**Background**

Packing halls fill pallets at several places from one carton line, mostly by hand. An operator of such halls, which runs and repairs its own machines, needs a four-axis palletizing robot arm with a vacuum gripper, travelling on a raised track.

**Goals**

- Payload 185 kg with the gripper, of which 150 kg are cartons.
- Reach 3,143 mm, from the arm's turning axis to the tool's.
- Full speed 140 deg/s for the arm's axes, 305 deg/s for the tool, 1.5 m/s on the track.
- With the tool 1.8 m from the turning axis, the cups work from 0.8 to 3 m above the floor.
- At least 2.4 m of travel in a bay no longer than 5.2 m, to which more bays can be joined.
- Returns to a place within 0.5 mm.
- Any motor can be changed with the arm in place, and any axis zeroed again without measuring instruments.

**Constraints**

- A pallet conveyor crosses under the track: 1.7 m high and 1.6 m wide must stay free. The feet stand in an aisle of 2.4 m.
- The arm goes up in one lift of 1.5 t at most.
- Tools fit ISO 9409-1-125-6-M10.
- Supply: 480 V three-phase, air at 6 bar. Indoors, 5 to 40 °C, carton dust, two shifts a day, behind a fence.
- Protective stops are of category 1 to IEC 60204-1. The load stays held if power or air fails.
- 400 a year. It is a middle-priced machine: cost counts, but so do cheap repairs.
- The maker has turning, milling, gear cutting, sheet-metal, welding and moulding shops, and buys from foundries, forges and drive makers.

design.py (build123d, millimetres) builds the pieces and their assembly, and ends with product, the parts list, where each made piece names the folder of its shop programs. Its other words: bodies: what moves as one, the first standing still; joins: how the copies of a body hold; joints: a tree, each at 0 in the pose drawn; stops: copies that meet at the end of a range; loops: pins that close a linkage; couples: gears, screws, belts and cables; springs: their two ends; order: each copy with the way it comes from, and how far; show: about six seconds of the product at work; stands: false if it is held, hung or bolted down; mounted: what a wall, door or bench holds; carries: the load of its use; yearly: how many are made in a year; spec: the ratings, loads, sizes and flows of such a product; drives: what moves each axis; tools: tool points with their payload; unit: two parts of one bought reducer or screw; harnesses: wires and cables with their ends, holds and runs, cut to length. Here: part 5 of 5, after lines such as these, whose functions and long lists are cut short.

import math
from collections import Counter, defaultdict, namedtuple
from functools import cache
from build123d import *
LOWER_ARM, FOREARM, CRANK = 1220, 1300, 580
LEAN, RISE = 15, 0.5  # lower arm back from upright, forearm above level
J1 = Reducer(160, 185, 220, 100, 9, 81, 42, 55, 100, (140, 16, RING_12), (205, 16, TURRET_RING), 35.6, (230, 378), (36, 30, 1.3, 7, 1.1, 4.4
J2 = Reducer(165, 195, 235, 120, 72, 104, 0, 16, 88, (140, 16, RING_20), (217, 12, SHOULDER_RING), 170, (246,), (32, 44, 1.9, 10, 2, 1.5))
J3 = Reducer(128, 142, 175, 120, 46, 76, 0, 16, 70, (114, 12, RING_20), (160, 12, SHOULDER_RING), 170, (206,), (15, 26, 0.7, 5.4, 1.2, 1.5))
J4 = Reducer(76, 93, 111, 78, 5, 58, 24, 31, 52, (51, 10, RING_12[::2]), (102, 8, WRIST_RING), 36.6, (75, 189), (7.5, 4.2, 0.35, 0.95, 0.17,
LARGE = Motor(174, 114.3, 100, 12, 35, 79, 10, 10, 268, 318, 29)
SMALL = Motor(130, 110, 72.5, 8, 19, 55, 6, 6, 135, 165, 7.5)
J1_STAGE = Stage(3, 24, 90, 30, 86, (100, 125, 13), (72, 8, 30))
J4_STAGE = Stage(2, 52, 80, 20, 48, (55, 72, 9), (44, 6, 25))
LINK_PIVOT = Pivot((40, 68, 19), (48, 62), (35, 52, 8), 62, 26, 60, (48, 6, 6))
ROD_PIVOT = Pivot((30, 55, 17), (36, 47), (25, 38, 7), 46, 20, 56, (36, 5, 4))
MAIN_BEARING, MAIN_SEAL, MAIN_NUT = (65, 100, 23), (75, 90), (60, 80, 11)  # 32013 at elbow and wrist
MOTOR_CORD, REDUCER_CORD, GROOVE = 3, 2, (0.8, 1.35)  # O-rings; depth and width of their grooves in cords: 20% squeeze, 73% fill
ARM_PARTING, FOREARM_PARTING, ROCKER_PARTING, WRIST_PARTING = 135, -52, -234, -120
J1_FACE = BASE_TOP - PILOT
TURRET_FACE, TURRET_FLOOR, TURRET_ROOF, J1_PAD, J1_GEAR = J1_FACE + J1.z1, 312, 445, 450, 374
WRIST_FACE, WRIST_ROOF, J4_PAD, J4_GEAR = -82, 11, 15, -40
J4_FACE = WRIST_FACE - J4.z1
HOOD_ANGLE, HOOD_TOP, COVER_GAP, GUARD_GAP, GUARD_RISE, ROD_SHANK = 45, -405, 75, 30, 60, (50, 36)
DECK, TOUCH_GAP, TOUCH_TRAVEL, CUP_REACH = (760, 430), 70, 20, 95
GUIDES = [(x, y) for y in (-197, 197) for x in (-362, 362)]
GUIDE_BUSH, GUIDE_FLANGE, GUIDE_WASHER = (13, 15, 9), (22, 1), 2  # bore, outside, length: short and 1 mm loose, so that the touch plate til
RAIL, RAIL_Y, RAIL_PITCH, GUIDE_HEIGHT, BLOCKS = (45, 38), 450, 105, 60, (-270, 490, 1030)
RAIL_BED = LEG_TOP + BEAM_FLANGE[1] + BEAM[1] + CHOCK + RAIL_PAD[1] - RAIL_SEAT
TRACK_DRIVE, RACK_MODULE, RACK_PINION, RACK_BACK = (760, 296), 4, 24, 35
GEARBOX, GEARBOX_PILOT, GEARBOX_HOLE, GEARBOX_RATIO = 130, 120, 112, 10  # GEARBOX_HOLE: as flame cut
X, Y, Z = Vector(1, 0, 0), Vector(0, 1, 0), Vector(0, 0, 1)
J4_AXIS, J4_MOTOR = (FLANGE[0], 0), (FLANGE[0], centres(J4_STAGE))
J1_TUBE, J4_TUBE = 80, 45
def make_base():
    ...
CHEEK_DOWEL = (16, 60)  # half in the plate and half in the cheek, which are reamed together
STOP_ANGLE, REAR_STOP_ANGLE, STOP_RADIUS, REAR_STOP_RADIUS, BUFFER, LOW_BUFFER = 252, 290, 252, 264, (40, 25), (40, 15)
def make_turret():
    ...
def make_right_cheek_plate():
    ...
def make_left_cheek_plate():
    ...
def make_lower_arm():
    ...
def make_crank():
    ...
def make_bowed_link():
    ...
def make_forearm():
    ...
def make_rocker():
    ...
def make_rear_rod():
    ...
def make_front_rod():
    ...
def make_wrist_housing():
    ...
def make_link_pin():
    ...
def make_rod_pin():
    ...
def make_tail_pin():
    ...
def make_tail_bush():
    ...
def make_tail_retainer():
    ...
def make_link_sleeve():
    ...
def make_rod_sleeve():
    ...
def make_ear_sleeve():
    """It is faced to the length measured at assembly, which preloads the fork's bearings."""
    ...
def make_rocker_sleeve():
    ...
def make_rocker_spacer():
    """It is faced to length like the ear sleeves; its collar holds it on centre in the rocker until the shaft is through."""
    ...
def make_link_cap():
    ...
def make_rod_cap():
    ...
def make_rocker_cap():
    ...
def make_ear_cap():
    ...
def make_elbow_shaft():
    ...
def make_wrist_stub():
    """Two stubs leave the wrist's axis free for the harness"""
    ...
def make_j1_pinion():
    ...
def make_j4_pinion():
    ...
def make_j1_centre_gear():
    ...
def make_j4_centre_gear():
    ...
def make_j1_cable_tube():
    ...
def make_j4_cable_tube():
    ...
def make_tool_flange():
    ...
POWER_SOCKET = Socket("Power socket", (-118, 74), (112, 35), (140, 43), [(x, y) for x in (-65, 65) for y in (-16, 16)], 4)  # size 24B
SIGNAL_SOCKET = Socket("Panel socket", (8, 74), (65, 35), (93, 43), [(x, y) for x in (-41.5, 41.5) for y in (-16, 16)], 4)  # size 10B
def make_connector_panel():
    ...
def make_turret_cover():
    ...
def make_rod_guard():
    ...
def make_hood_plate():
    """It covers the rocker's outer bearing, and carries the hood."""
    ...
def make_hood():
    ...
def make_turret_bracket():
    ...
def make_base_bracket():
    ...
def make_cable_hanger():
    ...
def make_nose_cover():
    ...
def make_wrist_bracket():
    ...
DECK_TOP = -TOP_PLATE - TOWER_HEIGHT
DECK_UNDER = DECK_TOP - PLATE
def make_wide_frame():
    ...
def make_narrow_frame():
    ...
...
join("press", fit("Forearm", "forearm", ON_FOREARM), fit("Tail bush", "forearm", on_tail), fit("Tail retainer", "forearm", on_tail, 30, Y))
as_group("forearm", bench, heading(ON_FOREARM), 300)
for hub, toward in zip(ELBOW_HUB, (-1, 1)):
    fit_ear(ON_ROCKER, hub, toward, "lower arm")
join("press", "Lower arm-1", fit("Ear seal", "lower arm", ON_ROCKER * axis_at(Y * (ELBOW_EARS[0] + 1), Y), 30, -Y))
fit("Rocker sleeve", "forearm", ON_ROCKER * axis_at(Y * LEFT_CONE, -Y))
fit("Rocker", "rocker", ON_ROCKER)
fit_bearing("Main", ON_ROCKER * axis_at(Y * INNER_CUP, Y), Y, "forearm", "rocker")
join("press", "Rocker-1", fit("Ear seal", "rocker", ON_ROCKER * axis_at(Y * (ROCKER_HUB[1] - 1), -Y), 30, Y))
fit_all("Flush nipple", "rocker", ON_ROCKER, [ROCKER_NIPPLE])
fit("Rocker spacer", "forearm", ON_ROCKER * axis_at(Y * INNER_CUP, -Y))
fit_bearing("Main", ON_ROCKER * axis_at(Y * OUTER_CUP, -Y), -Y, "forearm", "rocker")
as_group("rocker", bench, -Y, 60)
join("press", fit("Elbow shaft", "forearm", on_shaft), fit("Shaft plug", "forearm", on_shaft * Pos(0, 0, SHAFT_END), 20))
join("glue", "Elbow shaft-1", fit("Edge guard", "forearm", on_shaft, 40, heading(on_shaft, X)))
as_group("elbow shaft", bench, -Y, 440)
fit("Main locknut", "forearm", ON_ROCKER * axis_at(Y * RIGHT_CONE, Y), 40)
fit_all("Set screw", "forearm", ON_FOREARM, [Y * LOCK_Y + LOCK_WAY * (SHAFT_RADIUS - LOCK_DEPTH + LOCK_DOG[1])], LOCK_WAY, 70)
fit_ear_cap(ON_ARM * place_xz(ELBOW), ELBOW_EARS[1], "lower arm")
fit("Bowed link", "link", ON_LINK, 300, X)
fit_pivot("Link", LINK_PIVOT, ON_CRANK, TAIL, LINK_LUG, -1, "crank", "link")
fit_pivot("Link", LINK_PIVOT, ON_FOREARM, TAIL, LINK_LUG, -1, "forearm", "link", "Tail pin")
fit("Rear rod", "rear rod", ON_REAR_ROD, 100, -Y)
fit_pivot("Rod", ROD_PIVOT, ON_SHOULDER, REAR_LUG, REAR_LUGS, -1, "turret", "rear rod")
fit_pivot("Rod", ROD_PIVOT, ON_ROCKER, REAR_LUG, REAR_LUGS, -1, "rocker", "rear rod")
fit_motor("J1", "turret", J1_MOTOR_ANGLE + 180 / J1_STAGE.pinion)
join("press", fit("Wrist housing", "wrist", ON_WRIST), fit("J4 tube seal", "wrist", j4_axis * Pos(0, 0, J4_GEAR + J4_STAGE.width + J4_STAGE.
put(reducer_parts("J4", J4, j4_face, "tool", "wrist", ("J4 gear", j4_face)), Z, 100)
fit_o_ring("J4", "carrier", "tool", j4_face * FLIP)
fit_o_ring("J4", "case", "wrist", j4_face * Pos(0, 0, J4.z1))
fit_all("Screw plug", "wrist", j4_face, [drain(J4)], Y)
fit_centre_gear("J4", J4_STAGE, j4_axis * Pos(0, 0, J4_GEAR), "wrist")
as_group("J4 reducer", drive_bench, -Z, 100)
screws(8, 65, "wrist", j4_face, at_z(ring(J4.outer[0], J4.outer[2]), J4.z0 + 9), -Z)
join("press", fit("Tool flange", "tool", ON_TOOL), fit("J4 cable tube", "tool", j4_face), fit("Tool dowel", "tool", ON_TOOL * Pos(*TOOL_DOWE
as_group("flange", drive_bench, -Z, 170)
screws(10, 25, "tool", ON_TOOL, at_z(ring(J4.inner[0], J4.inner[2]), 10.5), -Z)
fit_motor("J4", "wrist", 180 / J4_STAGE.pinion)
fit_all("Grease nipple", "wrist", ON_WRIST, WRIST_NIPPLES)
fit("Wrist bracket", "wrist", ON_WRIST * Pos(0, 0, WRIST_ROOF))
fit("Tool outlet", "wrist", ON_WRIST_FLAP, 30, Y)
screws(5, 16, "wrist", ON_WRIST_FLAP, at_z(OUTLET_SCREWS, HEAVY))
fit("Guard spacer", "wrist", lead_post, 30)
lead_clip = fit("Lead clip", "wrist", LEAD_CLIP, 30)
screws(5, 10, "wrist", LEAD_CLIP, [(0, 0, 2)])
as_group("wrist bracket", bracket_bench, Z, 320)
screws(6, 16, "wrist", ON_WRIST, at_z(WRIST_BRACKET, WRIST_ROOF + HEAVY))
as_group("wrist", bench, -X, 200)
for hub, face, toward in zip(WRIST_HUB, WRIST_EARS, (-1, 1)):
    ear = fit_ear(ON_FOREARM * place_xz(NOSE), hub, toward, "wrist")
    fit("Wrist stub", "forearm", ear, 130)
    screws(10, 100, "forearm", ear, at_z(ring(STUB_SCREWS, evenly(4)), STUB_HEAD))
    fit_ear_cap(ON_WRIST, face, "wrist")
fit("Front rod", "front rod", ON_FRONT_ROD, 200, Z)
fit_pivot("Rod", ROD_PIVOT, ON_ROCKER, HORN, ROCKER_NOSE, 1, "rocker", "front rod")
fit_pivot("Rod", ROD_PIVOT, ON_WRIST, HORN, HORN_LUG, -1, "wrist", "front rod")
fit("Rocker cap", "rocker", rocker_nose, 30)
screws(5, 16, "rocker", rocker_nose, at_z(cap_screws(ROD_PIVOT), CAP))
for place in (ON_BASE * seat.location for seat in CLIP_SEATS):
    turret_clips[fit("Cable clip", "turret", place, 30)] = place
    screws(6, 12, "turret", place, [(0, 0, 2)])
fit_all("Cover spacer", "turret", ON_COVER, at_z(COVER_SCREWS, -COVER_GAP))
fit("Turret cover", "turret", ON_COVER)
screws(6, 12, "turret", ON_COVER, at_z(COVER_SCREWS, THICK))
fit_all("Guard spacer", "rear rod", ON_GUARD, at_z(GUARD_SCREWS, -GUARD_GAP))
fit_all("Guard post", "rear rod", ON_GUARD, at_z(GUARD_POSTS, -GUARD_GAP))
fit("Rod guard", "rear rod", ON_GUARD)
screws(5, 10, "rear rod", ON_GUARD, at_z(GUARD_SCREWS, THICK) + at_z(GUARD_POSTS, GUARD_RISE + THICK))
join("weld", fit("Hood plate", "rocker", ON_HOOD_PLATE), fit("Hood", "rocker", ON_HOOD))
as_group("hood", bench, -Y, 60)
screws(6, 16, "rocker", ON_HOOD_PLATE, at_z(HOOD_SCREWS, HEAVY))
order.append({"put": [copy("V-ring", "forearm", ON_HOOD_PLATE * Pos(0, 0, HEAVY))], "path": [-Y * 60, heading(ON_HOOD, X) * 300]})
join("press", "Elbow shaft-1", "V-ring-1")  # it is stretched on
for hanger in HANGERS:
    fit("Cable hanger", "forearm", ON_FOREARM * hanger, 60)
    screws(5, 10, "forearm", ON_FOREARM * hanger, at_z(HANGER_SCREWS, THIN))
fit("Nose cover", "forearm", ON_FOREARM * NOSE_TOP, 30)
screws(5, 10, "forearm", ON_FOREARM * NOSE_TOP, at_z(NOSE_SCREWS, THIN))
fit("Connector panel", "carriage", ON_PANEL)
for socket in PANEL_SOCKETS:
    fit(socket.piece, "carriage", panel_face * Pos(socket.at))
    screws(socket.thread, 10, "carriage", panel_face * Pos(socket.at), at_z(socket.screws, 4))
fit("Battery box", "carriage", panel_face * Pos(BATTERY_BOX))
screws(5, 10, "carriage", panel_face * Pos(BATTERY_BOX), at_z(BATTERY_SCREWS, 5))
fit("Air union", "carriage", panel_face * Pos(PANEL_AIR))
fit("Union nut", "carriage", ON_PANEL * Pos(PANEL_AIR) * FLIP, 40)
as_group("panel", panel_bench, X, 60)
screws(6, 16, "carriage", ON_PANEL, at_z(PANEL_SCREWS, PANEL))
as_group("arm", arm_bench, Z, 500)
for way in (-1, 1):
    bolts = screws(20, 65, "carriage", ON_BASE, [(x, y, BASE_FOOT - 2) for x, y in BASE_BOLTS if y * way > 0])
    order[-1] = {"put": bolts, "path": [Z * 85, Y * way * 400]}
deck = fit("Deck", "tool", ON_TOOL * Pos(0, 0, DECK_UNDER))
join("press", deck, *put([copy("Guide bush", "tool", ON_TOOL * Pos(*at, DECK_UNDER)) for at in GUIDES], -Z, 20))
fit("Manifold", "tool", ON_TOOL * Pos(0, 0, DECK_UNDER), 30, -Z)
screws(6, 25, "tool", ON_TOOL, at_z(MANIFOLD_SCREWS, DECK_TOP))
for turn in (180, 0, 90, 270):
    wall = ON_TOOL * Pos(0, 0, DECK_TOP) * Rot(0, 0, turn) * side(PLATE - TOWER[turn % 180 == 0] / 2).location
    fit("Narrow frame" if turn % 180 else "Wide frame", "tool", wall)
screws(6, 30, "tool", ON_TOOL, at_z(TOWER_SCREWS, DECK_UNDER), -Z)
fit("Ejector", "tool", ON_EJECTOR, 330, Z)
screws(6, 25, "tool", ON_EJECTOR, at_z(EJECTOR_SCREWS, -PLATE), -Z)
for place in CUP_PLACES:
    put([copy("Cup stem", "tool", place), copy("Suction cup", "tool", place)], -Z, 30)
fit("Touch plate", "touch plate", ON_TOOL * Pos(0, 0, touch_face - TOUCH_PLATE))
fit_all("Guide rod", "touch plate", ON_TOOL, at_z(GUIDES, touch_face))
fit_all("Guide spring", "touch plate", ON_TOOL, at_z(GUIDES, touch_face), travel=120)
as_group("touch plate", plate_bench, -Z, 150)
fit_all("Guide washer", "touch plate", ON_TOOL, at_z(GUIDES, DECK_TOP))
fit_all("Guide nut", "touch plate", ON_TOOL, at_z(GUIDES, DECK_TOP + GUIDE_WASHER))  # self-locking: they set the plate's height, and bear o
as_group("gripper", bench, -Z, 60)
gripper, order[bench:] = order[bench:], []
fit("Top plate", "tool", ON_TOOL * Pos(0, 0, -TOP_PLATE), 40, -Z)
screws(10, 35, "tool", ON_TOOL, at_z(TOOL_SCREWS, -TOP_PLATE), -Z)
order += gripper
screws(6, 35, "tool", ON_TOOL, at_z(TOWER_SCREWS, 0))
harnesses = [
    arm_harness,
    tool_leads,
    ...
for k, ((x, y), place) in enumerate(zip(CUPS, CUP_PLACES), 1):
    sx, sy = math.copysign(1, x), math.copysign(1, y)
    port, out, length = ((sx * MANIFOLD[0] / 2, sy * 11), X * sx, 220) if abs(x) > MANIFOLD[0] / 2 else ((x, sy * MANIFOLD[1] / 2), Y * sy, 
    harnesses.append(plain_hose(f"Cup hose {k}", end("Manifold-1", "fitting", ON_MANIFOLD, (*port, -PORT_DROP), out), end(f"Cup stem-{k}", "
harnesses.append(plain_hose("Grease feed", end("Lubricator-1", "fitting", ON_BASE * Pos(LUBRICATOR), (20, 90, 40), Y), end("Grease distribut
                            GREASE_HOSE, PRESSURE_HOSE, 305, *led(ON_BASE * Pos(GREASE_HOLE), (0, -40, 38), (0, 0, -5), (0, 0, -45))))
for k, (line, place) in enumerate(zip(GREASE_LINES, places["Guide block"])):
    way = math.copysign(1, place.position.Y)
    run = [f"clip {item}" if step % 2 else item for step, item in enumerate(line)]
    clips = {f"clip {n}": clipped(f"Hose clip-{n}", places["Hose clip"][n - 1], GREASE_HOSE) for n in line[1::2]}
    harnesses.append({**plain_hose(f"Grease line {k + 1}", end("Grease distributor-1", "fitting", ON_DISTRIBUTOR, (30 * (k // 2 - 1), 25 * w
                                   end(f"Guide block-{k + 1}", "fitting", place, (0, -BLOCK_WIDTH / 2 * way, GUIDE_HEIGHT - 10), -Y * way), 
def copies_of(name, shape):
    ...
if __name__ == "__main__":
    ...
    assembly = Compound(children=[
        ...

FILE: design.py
        *copies_of("Earth stud", make_earth_stud()),  # Earth stud
        *copies_of("Earth lock washer", make_earth_lock_washer()),  # Earth lock washer
        *copies_of("Earth nut", make_earth_nut()),  # Earth nut
        *copies_of("Chain tray", make_chain_tray()),  # Chain tray
        *copies_of("Rail", make_rail()),  # Rail
        *copies_of("Rail cap", make_rail_cap()),  # Rail cap
        *copies_of("Rack", make_rack()),  # Rack
        *copies_of("Carriage", make_carriage()),  # Carriage
        *copies_of("Guide block", make_guide_block()),  # Guide block
        *copies_of("Grease distributor", make_grease_distributor()),  # Grease distributor
        *copies_of("Hose clip", make_clip(GREASE_HOSE)),  # Hose clip
        *copies_of("Shock absorber", make_shock_absorber()),  # Shock absorber
        *copies_of("Shock spring", make_shock_spring()),  # Shock spring
        *copies_of("Gearbox housing", make_gearbox_housing()),  # Gearbox housing
        *copies_of("Gearbox output", make_gearbox_output()),  # Gearbox output
        *copies_of("Gearbox input", make_gearbox_input()),  # Gearbox input
        *copies_of("Mesh block", make_mesh_block()),  # Mesh block
        *copies_of("Large motor frame", make_motor_frame(LARGE)),  # Large motor frame
        *copies_of("Large motor stator", make_motor_stator(LARGE)),  # Large motor stator
        *copies_of("Large motor brake", make_motor_brake(LARGE)),  # Large motor brake
        *copies_of("Large motor encoder", make_motor_encoder(LARGE)),  # Large motor encoder
        *copies_of("Large motor rotor", make_motor_rotor(LARGE)),  # Large motor rotor
        *copies_of("Large motor bearing", make_motor_bearing(LARGE)),  # Large motor bearing
        *copies_of("Large motor O-ring", make_o_ring(o_ring_bore(LARGE), MOTOR_CORD)),  # Large motor O-ring
        *copies_of("Lubricator", make_lubricator()),  # Lubricator
        *copies_of("Grease reservoir", make_grease_reservoir()),  # Grease reservoir
        *copies_of("Reservoir lid", make_reservoir_lid()),  # Reservoir lid
        *copies_of("Pressure gauge", make_pressure_gauge()),  # Pressure gauge
        *copies_of("Lying chain", make_lying_chain()),  # Lying chain
        *copies_of("Travelling chain", make_travelling_chain()),  # Travelling chain
        *copies_of("Round pin", make_round_pin()),  # Round pin
        *copies_of("Diamond pin", make_diamond_pin()),  # Diamond pin
        *copies_of("Base", make_base()),  # Base
        *copies_of("J1 cable tube", make_j1_cable_tube()),  # J1 cable tube
        *copies_of("J1 reducer case", make_reducer_case(J1)),  # J1 reducer case
        *copies_of("J1 reducer carrier", make_reducer_carrier(J1)),  # J1 reducer carrier
        *copies_of("J1 reducer input", make_reducer_sleeve(J1, J1_STAGE, J1_GEAR - J1_FACE)),  # J1 reducer input
        *copies_of("J1 reducer bearing", make_reducer_bearing(J1)),  # J1 reducer bearing
        *copies_of("J1 reducer disc", make_reducer_disc(J1)),  # J1 reducer disc
        *copies_of("J1 reducer crankshaft", make_reducer_crankshaft(J1)),  # J1 reducer crankshaft
        *copies_of("J1 carrier O-ring", make_o_ring(J1.seals[0], REDUCER_CORD)),  # J1 carrier O-ring
        *copies_of("J1 case O-ring", make_o_ring(J1.seals[1], REDUCER_CORD)),  # J1 case O-ring
        *copies_of("Base bracket", make_base_bracket()),  # Base bracket
        *copies_of("Air unit", make_air_unit()),  # Air unit
        *copies_of("Rating plate", make_rating_plate()),  # Rating plate
        *copies_of("J1 centre gear", make_j1_centre_gear()),  # J1 centre gear
        *copies_of("J1 gear bearing inner ring", make_ball_ring(*J1_STAGE.bearing, outer=False)),  # J1 gear bearing inner ring
        *copies_of("J1 gear bearing outer ring", make_ball_ring(*J1_STAGE.bearing, outer=True)),  # J1 gear bearing outer ring
        *copies_of("Turret", make_turret()),  # Turret
        *copies_of("J1 tube seal", make_lip_seal(J1_TUBE, J1_TUBE + 15)),  # J1 tube seal
        *copies_of("Buffer", make_buffer(*BUFFER)),  # Buffer
        *copies_of("Grease nipple", make_grease_nipple()),  # Grease nipple
        *copies_of("Flush nipple", make_flush_nipple()),  # Flush nipple
        *copies_of("Screw plug", make_screw_plug()),  # Screw plug
        *copies_of("J2 reducer case", make_reducer_case(J2)),  # J2 reducer case
        *copies_of("J2 reducer carrier", make_reducer_carrier(J2)),  # J2 reducer carrier
        *copies_of("J2 reducer input", make_reducer_input(J2)),  # J2 reducer input
        *copies_of("J2 reducer bearing", make_reducer_bearing(J2)),  # J2 reducer bearing
        *copies_of("J2 reducer disc", make_reducer_disc(J2)),  # J2 reducer disc
        *copies_of("J2 reducer crankshaft", make_reducer_crankshaft(J2)),  # J2 reducer crankshaft
        *copies_of("J3 reducer case", make_reducer_case(J3)),  # J3 reducer case
        *copies_of("J3 reducer carrier", make_reducer_carrier(J3)),  # J3 reducer carrier
        *copies_of("J3 reducer input", make_reducer_input(J3)),  # J3 reducer input
        *copies_of("J3 reducer bearing", make_reducer_bearing(J3)),  # J3 reducer bearing
        *copies_of("J3 reducer disc", make_reducer_disc(J3)),  # J3 reducer disc
        *copies_of("J3 reducer crankshaft", make_reducer_crankshaft(J3)),  # J3 reducer crankshaft
        *copies_of("Crank", make_crank()),  # Crank
        *copies_of("Lower arm", make_lower_arm()),  # Lower arm
        *copies_of("Low buffer", make_buffer(*LOW_BUFFER)),  # Low buffer
        *copies_of("J2 carrier O-ring", make_o_ring(J2.seals[0], REDUCER_CORD)),  # J2 carrier O-ring
        *copies_of("Right cheek plate", make_right_cheek_plate()),  # Right cheek plate
        *copies_of("Cheek dowel", make_dowel(*CHEEK_DOWEL)),  # Cheek dowel
        *copies_of("J3 carrier O-ring", make_o_ring(J3.seals[0], REDUCER_CORD)),  # J3 carrier O-ring
        *copies_of("Left cheek plate", make_left_cheek_plate()),  # Left cheek plate
        *copies_of("Turret bracket", make_turret_bracket()),  # Turret bracket
        *copies_of("Forearm", make_forearm()),  # Forearm
        *copies_of("Tail bush", make_tail_bush()),  # Tail bush
        *copies_of("Tail retainer", make_tail_retainer()),  # Tail retainer
        *copies_of("Main seal", make_lip_seal(*MAIN_SEAL)),  # Main seal
        *copies_of("Ear sleeve", make_ear_sleeve()),  # Ear sleeve
        *copies_of("Main bearing cup", make_bearing_cup(*MAIN_BEARING)),  # Main bearing cup
        *copies_of("Main bearing cone", make_bearing_cone(*MAIN_BEARING)),  # Main bearing cone
        *copies_of("Ear seal", make_lip_seal(MAIN_SEAL[0], MAIN_BEARING[1])),  # Ear seal

        *copies_of("Rocker sleeve", make_rocker_sleeve()),  # Rocker sleeve
        *copies_of("Rocker", make_rocker()),  # Rocker
        *copies_of("Rocker spacer", make_rocker_spacer()),  # Rocker spacer
        *copies_of("Elbow shaft", make_elbow_shaft()),  # Elbow shaft
        *copies_of("Shaft plug", make_shaft_plug()),  # Shaft plug
        *copies_of("Edge guard", make_edge_guard()),  # Edge guard
        *copies_of("Set screw", make_set_screw()),  # Set screw
        *copies_of("Main locknut", make_locknut(*MAIN_NUT)),  # Main locknut
        *copies_of("Ear cap", make_ear_cap()),  # Ear cap
        *copies_of("Bowed link", make_bowed_link()),  # Bowed link
        *copies_of("Link pin", make_link_pin()),  # Link pin
        *copies_of("Tail pin", make_tail_pin()),  # Tail pin
        *copies_of("Link seal", make_lip_seal(*LINK_PIVOT.seal)),  # Link seal
        *copies_of("Link sleeve", make_link_sleeve()),  # Link sleeve
        *copies_of("Link bearing cup", make_bearing_cup(*LINK_PIVOT.bearing)),  # Link bearing cup
        *copies_of("Link bearing cone", make_bearing_cone(*LINK_PIVOT.bearing)),  # Link bearing cone
        *copies_of("Link locknut", make_locknut(*LINK_PIVOT.nut)),  # Link locknut
        *copies_of("Link shim", make_shim(*SHIMS["Link"])),  # Link shim
        *copies_of("Link cap", make_link_cap()),  # Link cap
        *copies_of("Rear rod", make_rear_rod()),  # Rear rod
        *copies_of("Rod pin", make_rod_pin()),  # Rod pin
        *copies_of("Rod seal", make_lip_seal(*ROD_PIVOT.seal)),  # Rod seal
        *copies_of("Rod sleeve", make_rod_sleeve()),  # Rod sleeve
        *copies_of("Rod bearing cup", make_bearing_cup(*ROD_PIVOT.bearing)),  # Rod bearing cup
        *copies_of("Rod bearing cone", make_bearing_cone(*ROD_PIVOT.bearing)),  # Rod bearing cone
        *copies_of("Rod locknut", make_locknut(*ROD_PIVOT.nut)),  # Rod locknut
        *copies_of("Rod shim", make_shim(*SHIMS["Rod"])),  # Rod shim
        *copies_of("Rod cap", make_rod_cap()),  # Rod cap
        *copies_of("J1 pinion", make_j1_pinion()),  # J1 pinion
        *copies_of("J1 end washer", make_end_washer(LARGE)),  # J1 end washer
        *copies_of("Wrist housing", make_wrist_housing()),  # Wrist housing
        *copies_of("J4 tube seal", make_lip_seal(J4_TUBE, J4_TUBE + 15)),  # J4 tube seal
        *copies_of("J4 reducer case", make_reducer_case(J4)),  # J4 reducer case
        *copies_of("J4 reducer carrier", make_reducer_carrier(J4)),  # J4 reducer carrier
        *copies_of("J4 reducer input", make_reducer_sleeve(J4, J4_STAGE, J4_GEAR - J4_FACE)),  # J4 reducer input
        *copies_of("J4 reducer bearing", make_reducer_bearing(J4)),  # J4 reducer bearing
        *copies_of("J4 reducer disc", make_reducer_disc(J4)),  # J4 reducer disc
        *copies_of("J4 reducer crankshaft", make_reducer_crankshaft(J4)),  # J4 reducer crankshaft
        *copies_of("J4 carrier O-ring", make_o_ring(J4.seals[0], REDUCER_CORD)),  # J4 carrier O-ring
        *copies_of("J4 case O-ring", make_o_ring(J4.seals[1], REDUCER_CORD)),  # J4 case O-ring
        *copies_of("J4 centre gear", make_j4_centre_gear()),  # J4 centre gear
        *copies_of("J4 gear bearing inner ring", make_ball_ring(*J4_STAGE.bearing, outer=False)),  # J4 gear bearing inner ring
        *copies_of("J4 gear bearing outer ring", make_ball_ring(*J4_STAGE.bearing, outer=True)),  # J4 gear bearing outer ring
        *copies_of("Tool flange", make_tool_flange()),  # Tool flange
        *copies_of("J4 cable tube", make_j4_cable_tube()),  # J4 cable tube
        *copies_of("Tool dowel", make_dowel(10, 24)),  # Tool dowel
        *copies_of("Small motor frame", make_motor_frame(SMALL)),  # Small motor frame
        *copies_of("Small motor stator", make_motor_stator(SMALL)),  # Small motor stator
        *copies_of("Small motor brake", make_motor_brake(SMALL)),  # Small motor brake
        *copies_of("Small motor encoder", make_motor_encoder(SMALL)),  # Small motor encoder
        *copies_of("Small motor rotor", make_motor_rotor(SMALL)),  # Small motor rotor
        *copies_of("Small motor bearing", make_motor_bearing(SMALL)),  # Small motor bearing
        *copies_of("Small motor O-ring", make_o_ring(o_ring_bore(SMALL), MOTOR_CORD)),  # Small motor O-ring
        *copies_of("J4 pinion", make_j4_pinion()),  # J4 pinion
        *copies_of("J4 end washer", make_end_washer(SMALL)),  # J4 end washer
        *copies_of("Wrist bracket", make_wrist_bracket()),  # Wrist bracket
        *copies_of("Tool outlet", make_tool_outlet()),  # Tool outlet
        *copies_of("Lead clip", make_clip(LEAD_BORE)),  # Lead clip
        *copies_of("Wrist stub", make_wrist_stub()),  # Wrist stub
        *copies_of("Front rod", make_front_rod()),  # Front rod
        *copies_of("Rocker cap", make_rocker_cap()),  # Rocker cap
        *copies_of("Cable clip", make_clip(CLIP_BORE)),  # Cable clip
        *copies_of("Cover spacer", make_spacer(6, COVER_GAP)),  # Cover spacer
        *copies_of("Turret cover", make_turret_cover()),  # Turret cover
        *copies_of("Guard spacer", make_spacer(5, GUARD_GAP)),  # Guard spacer
        *copies_of("Guard post", make_spacer(5, GUARD_GAP + GUARD_RISE)),  # Guard post
        *copies_of("Rod guard", make_rod_guard()),  # Rod guard
        *copies_of("Hood plate", make_hood_plate()),  # Hood plate
        *copies_of("Hood", make_hood()),  # Hood
        *copies_of("V-ring", make_v_ring(MAIN_NUT[1])),  # V-ring
        *copies_of("Cable hanger", make_cable_hanger()),  # Cable hanger
        *copies_of("Nose cover", make_nose_cover()),  # Nose cover
        *copies_of("Connector panel", make_connector_panel()),  # Connector panel
        *copies_of("Power socket", make_panel_socket(POWER_SOCKET)),  # Power socket
        *copies_of("Panel socket", make_panel_socket(SIGNAL_SOCKET)),  # Panel socket
        *copies_of("Battery box", make_battery_box()),  # Battery box
        *copies_of("Air union", make_air_union()),  # Air union
        *copies_of("Union nut", make_union_nut()),  # Union nut
        *copies_of("Deck", make_deck()),  # Deck
        *copies_of("Manifold", make_manifold()),  # Manifold
        *copies_of("Wide frame", make_wide_frame()),  # Wide frame
        *copies_of("Narrow frame", make_narrow_frame()),  # Narrow frame
        *copies_of("Ejector", make_ejector()),  # Ejector
        *copies_of("Cup stem", make_cup_stem()),  # Cup stem
        *copies_of("Suction cup", make_suction_cup()),  # Suction cup
        *copies_of("Touch plate", make_touch_plate()),  # Touch plate
        *copies_of("Guide rod", make_guide_rod()),  # Guide rod
        *copies_of("Guide spring", make_guide_spring()),  # Guide spring
        *copies_of("Guide bush", make_guide_bush()),  # Guide bush
        *copies_of("Guide washer", make_guide_washer()),  # Guide washer
        *copies_of("Guide nut", make_guide_nut()),  # Guide nut
        *copies_of("Top plate", make_top_plate()),  # Top plate
        *copies_of("Screw M4x10", make_screw(4, 10)),  # Screw M4x10
        *copies_of("Screw M5x10", make_screw(5, 10)),  # Screw M5x10
        *copies_of("Screw M5x16", make_screw(5, 16)),  # Screw M5x16
        *copies_of("Screw M6x12", make_screw(6, 12)),  # Screw M6x12
        *copies_of("Screw M6x16", make_screw(6, 16)),  # Screw M6x16
        *copies_of("Screw M6x25", make_screw(6, 25)),  # Screw M6x25
        *copies_of("Screw M6x30", make_screw(6, 30)),  # Screw M6x30
        *copies_of("Screw M6x35", make_screw(6, 35)),  # Screw M6x35
        *copies_of("Screw M6x40", make_screw(6, 40)),  # Screw M6x40
        *copies_of("Screw M8x20", make_screw(8, 20)),  # Screw M8x20
        *copies_of("Screw M8x30", make_screw(8, 30)),  # Screw M8x30
        *copies_of("Screw M8x65", make_screw(8, 65)),  # Screw M8x65
        *copies_of("Screw M10x25", make_screw(10, 25)),  # Screw M10x25
        *copies_of("Screw M10x35", make_screw(10, 35)),  # Screw M10x35
        *copies_of("Screw M10x100", make_screw(10, 100)),  # Screw M10x100
        *copies_of("Screw M12x35", make_screw(12, 35)),  # Screw M12x35
        *copies_of("Screw M12x40", make_screw(12, 40)),  # Screw M12x40
        *copies_of("Screw M12x50", make_screw(12, 50)),  # Screw M12x50
        *copies_of("Screw M16x45", make_screw(16, 45)),  # Screw M16x45
        *copies_of("Screw M16x60", make_screw(16, 60)),  # Screw M16x60
        *copies_of("Screw M20x65", make_screw(20, 65)),  # Screw M20x65
    ])


def hinge(name, on, moves, place, axis, **more):
    return {"name": name, "type": "hinge", "on": on, "moves": moves, "at": place.position, "axis": axis, **more}


def drive(joint, rated, peak, speed):
    return {"joint": joint, "by": [motor_copies[joint][1], motor_copies[joint][4]], "rated": rated, "peak": peak, "speed": speed, "brake": True}


product = {
    "name": "Four-axis palletizing robot, 185 kg, with vacuum gripper, on a raised track",
    "yearly": 400,
    "pieces": pieces,
    "bodies": bodies,
    "joins": joins,

    "joints": [
        {"name": "track", "type": "slide", "on": "track", "moves": "carriage", "at": [0, RAIL_Y, RAIL_BED + 25], "axis": X, "range": [-1530, 1210]},
        hinge("J1", "carriage", "turret", ON_BASE * Pos(0, 0, J1_FACE + J1.length / 2), Z, range=[-180, 180]),
        # The controller also keeps the angle at the elbow between 26 and 164.8 degrees, and the gripper clear of track and floor.
        hinge("J2", "turret", "lower arm", ON_SHOULDER, -Y, range=[LEAN - 44, LEAN + 100], after={"J3": -27}),
        hinge("J3", "turret", "crank", ON_SHOULDER, Y, range=[-126 - RISE, 10 - RISE], after={"J1": 90, "J2": 78}),
        hinge("elbow", "lower arm", "forearm", ON_ROCKER, Y),
        hinge("crank pin", "crank", "link", ON_LINK, Y),
        hinge("rear rod pin", "turret", "rear rod", ON_REAR_ROD, Y),
        hinge("rocker", "forearm", "rocker", ON_ROCKER * Pos(0, ROCKER_PARTING, 0), Y),
        hinge("front rod pin", "rocker", "front rod", ON_FRONT_ROD, Y),
        hinge("wrist", "forearm", "wrist", ON_WRIST, Y),
        hinge("J4", "wrist", "tool", ON_TOOL, Z, range=[-360, 360]),
        {"name": "touch plate", "type": "slide", "on": "tool", "moves": "touch plate", "at": spot(ON_TOOL, *GUIDES[0], DECK_TOP), "axis": Z, "range": [0, TOUCH_TRAVEL]},
        hinge("track pinion", "carriage", "track pinion", ON_GEARBOX, Z),
        hinge("J1 gear", "turret", "J1 gear", ON_BASE * Pos(0, 0, J1_GEAR), Z),
        hinge("J4 gear", "wrist", "J4 gear", ON_WRIST * Pos(*J4_AXIS, J4_GEAR), Z),
        *(hinge(f"{axis} rotor", on, f"{axis} rotor", MOTORS[axis][1], way) for axis, on, way in
          (("track", "carriage", Z), ("J1", "turret", Z), ("J2", "turret", -Y), ("J3", "turret", Y), ("J4", "wrist", Z))),
    ],
    "loops": [
        {"between": ["link", "forearm"], "at": spot(ON_LINK, 0, 0, LOWER_ARM), "axis": Y},
        {"between": ["rear rod", "rocker"], "at": spot(ON_REAR_ROD, 0, 0, LOWER_ARM), "axis": Y},
        {"between": ["front rod", "wrist"], "at": spot(ON_FRONT_ROD, 0, 0, FOREARM), "axis": Y},
    ],
    "couples": [
        {"follows": "track pinion", "drive": "track", "ratio": 360 / (math.pi * RACK_MODULE * RACK_PINION), "between": ["Gearbox output-1", "Rack-1"]},
        {"follows": "track rotor", "drive": "track pinion", "ratio": GEARBOX_RATIO, "between": ["Gearbox input-1", "Gearbox output-1"], "unit": True},
        {"follows": "J1 gear", "drive": "J1", "ratio": -J1.ratio, "between": ["J1 reducer input-1", "J1 reducer case-1"], "unit": True},
        {"follows": "J1 rotor", "drive": "J1 gear", "ratio": -J1_STAGE.gear / J1_STAGE.pinion, "between": ["J1 pinion-1", "J1 centre gear-1"]},
        {"follows": "J2 rotor", "drive": "J2", "ratio": -J2.ratio, "between": ["J2 reducer input-1", "J2 reducer case-1"], "unit": True},
        {"follows": "J3 rotor", "drive": "J3", "ratio": -J3.ratio, "between": ["J3 reducer input-1", "J3 reducer case-1"], "unit": True},
        {"follows": "J4 gear", "drive": "J4", "ratio": J4.ratio, "between": ["J4 reducer input-1", "J4 reducer carrier-1"], "unit": True},
        {"follows": "J4 rotor", "drive": "J4 gear", "ratio": -J4_STAGE.gear / J4_STAGE.pinion, "between": ["J4 pinion-1", "J4 centre gear-1"]},
    ],
    "stops": [
        {"joint": "touch plate", "at": 0, "between": ["Guide washer-1", "Deck-1"]},
        {"joint": "touch plate", "at": TOUCH_TRAVEL, "between": ["Guide rod-1", "Guide bush-1"]},
    ],
    "springs": [{"copy": f"Guide spring-{k}", "from": ["touch plate", spot(ON_TOOL, *at, DECK_UNDER - TOUCH_GAP)], "to": ["tool", spot(ON_TOOL, *at, DECK_UNDER - GUIDE_FLANGE[1])]} for k, at in enumerate(GUIDES, 1)],
    # Motor torque x ratio x 0.8 to 0.9, or the reducer's rating if that is lower. With the parallelograms closed, weight and 185 kg ask 5,150 N m of J2 and 3,050 of J3 at most
    # Rated is what a drive bears as the rms of a cycle. Full speed lasts under a second a move: lifting the full load at it takes 14.7 of the J2 motor's 18 kW
    "drives": [drive("track", 7000, 18000, 1500), drive("J1", 4200, 8000, 140), drive("J2", 5780, 15000, 140), drive("J3", 4900, 12000, 140), drive("J4", 360, 660, 305)],
    "tools": [{"on": "Tool flange-1", "at": ON_TOOL.position, "payload_kg": 185}],  # the gripper's 35 kg are part of it
    "carries": [{"on": ["Deck-1"], "newtons": 1470}],
    "harnesses": harnesses,
    "order": order,
    "show": [
        {"move": {"J1": 70, "J2": 45, "J3": -20, "J4": -70}, "seconds": 1.2},
        {"move": {"J2": 90, "J3": -70}, "seconds": 0.9},
        {"move": {"J2": 20, "J3": -10}, "seconds": 1.1},
        {"move": {"J1": -115, "J4": 205, "track": -900}, "seconds": 2.1},
        {"move": {"J2": 85, "J3": -50}, "seconds": 1},
        {"move": {"J1": 0, "J2": 0, "J3": 0, "J4": 0, "track": 0}, "seconds": 1.5},
    ],
    # The plant's fence guards linkage and pinion, and its floor anchors hold the feet; both are left out. Air and grease flow only in hoses and bought units
    "stands": False,
    "mounted": feet,
    "spec": {"grams": 5600000, "volts": 480},  # the arm's 1,330 kg; gripper 35, carriage 780, track 1,755 and legs 1,700 kg are estimates
}
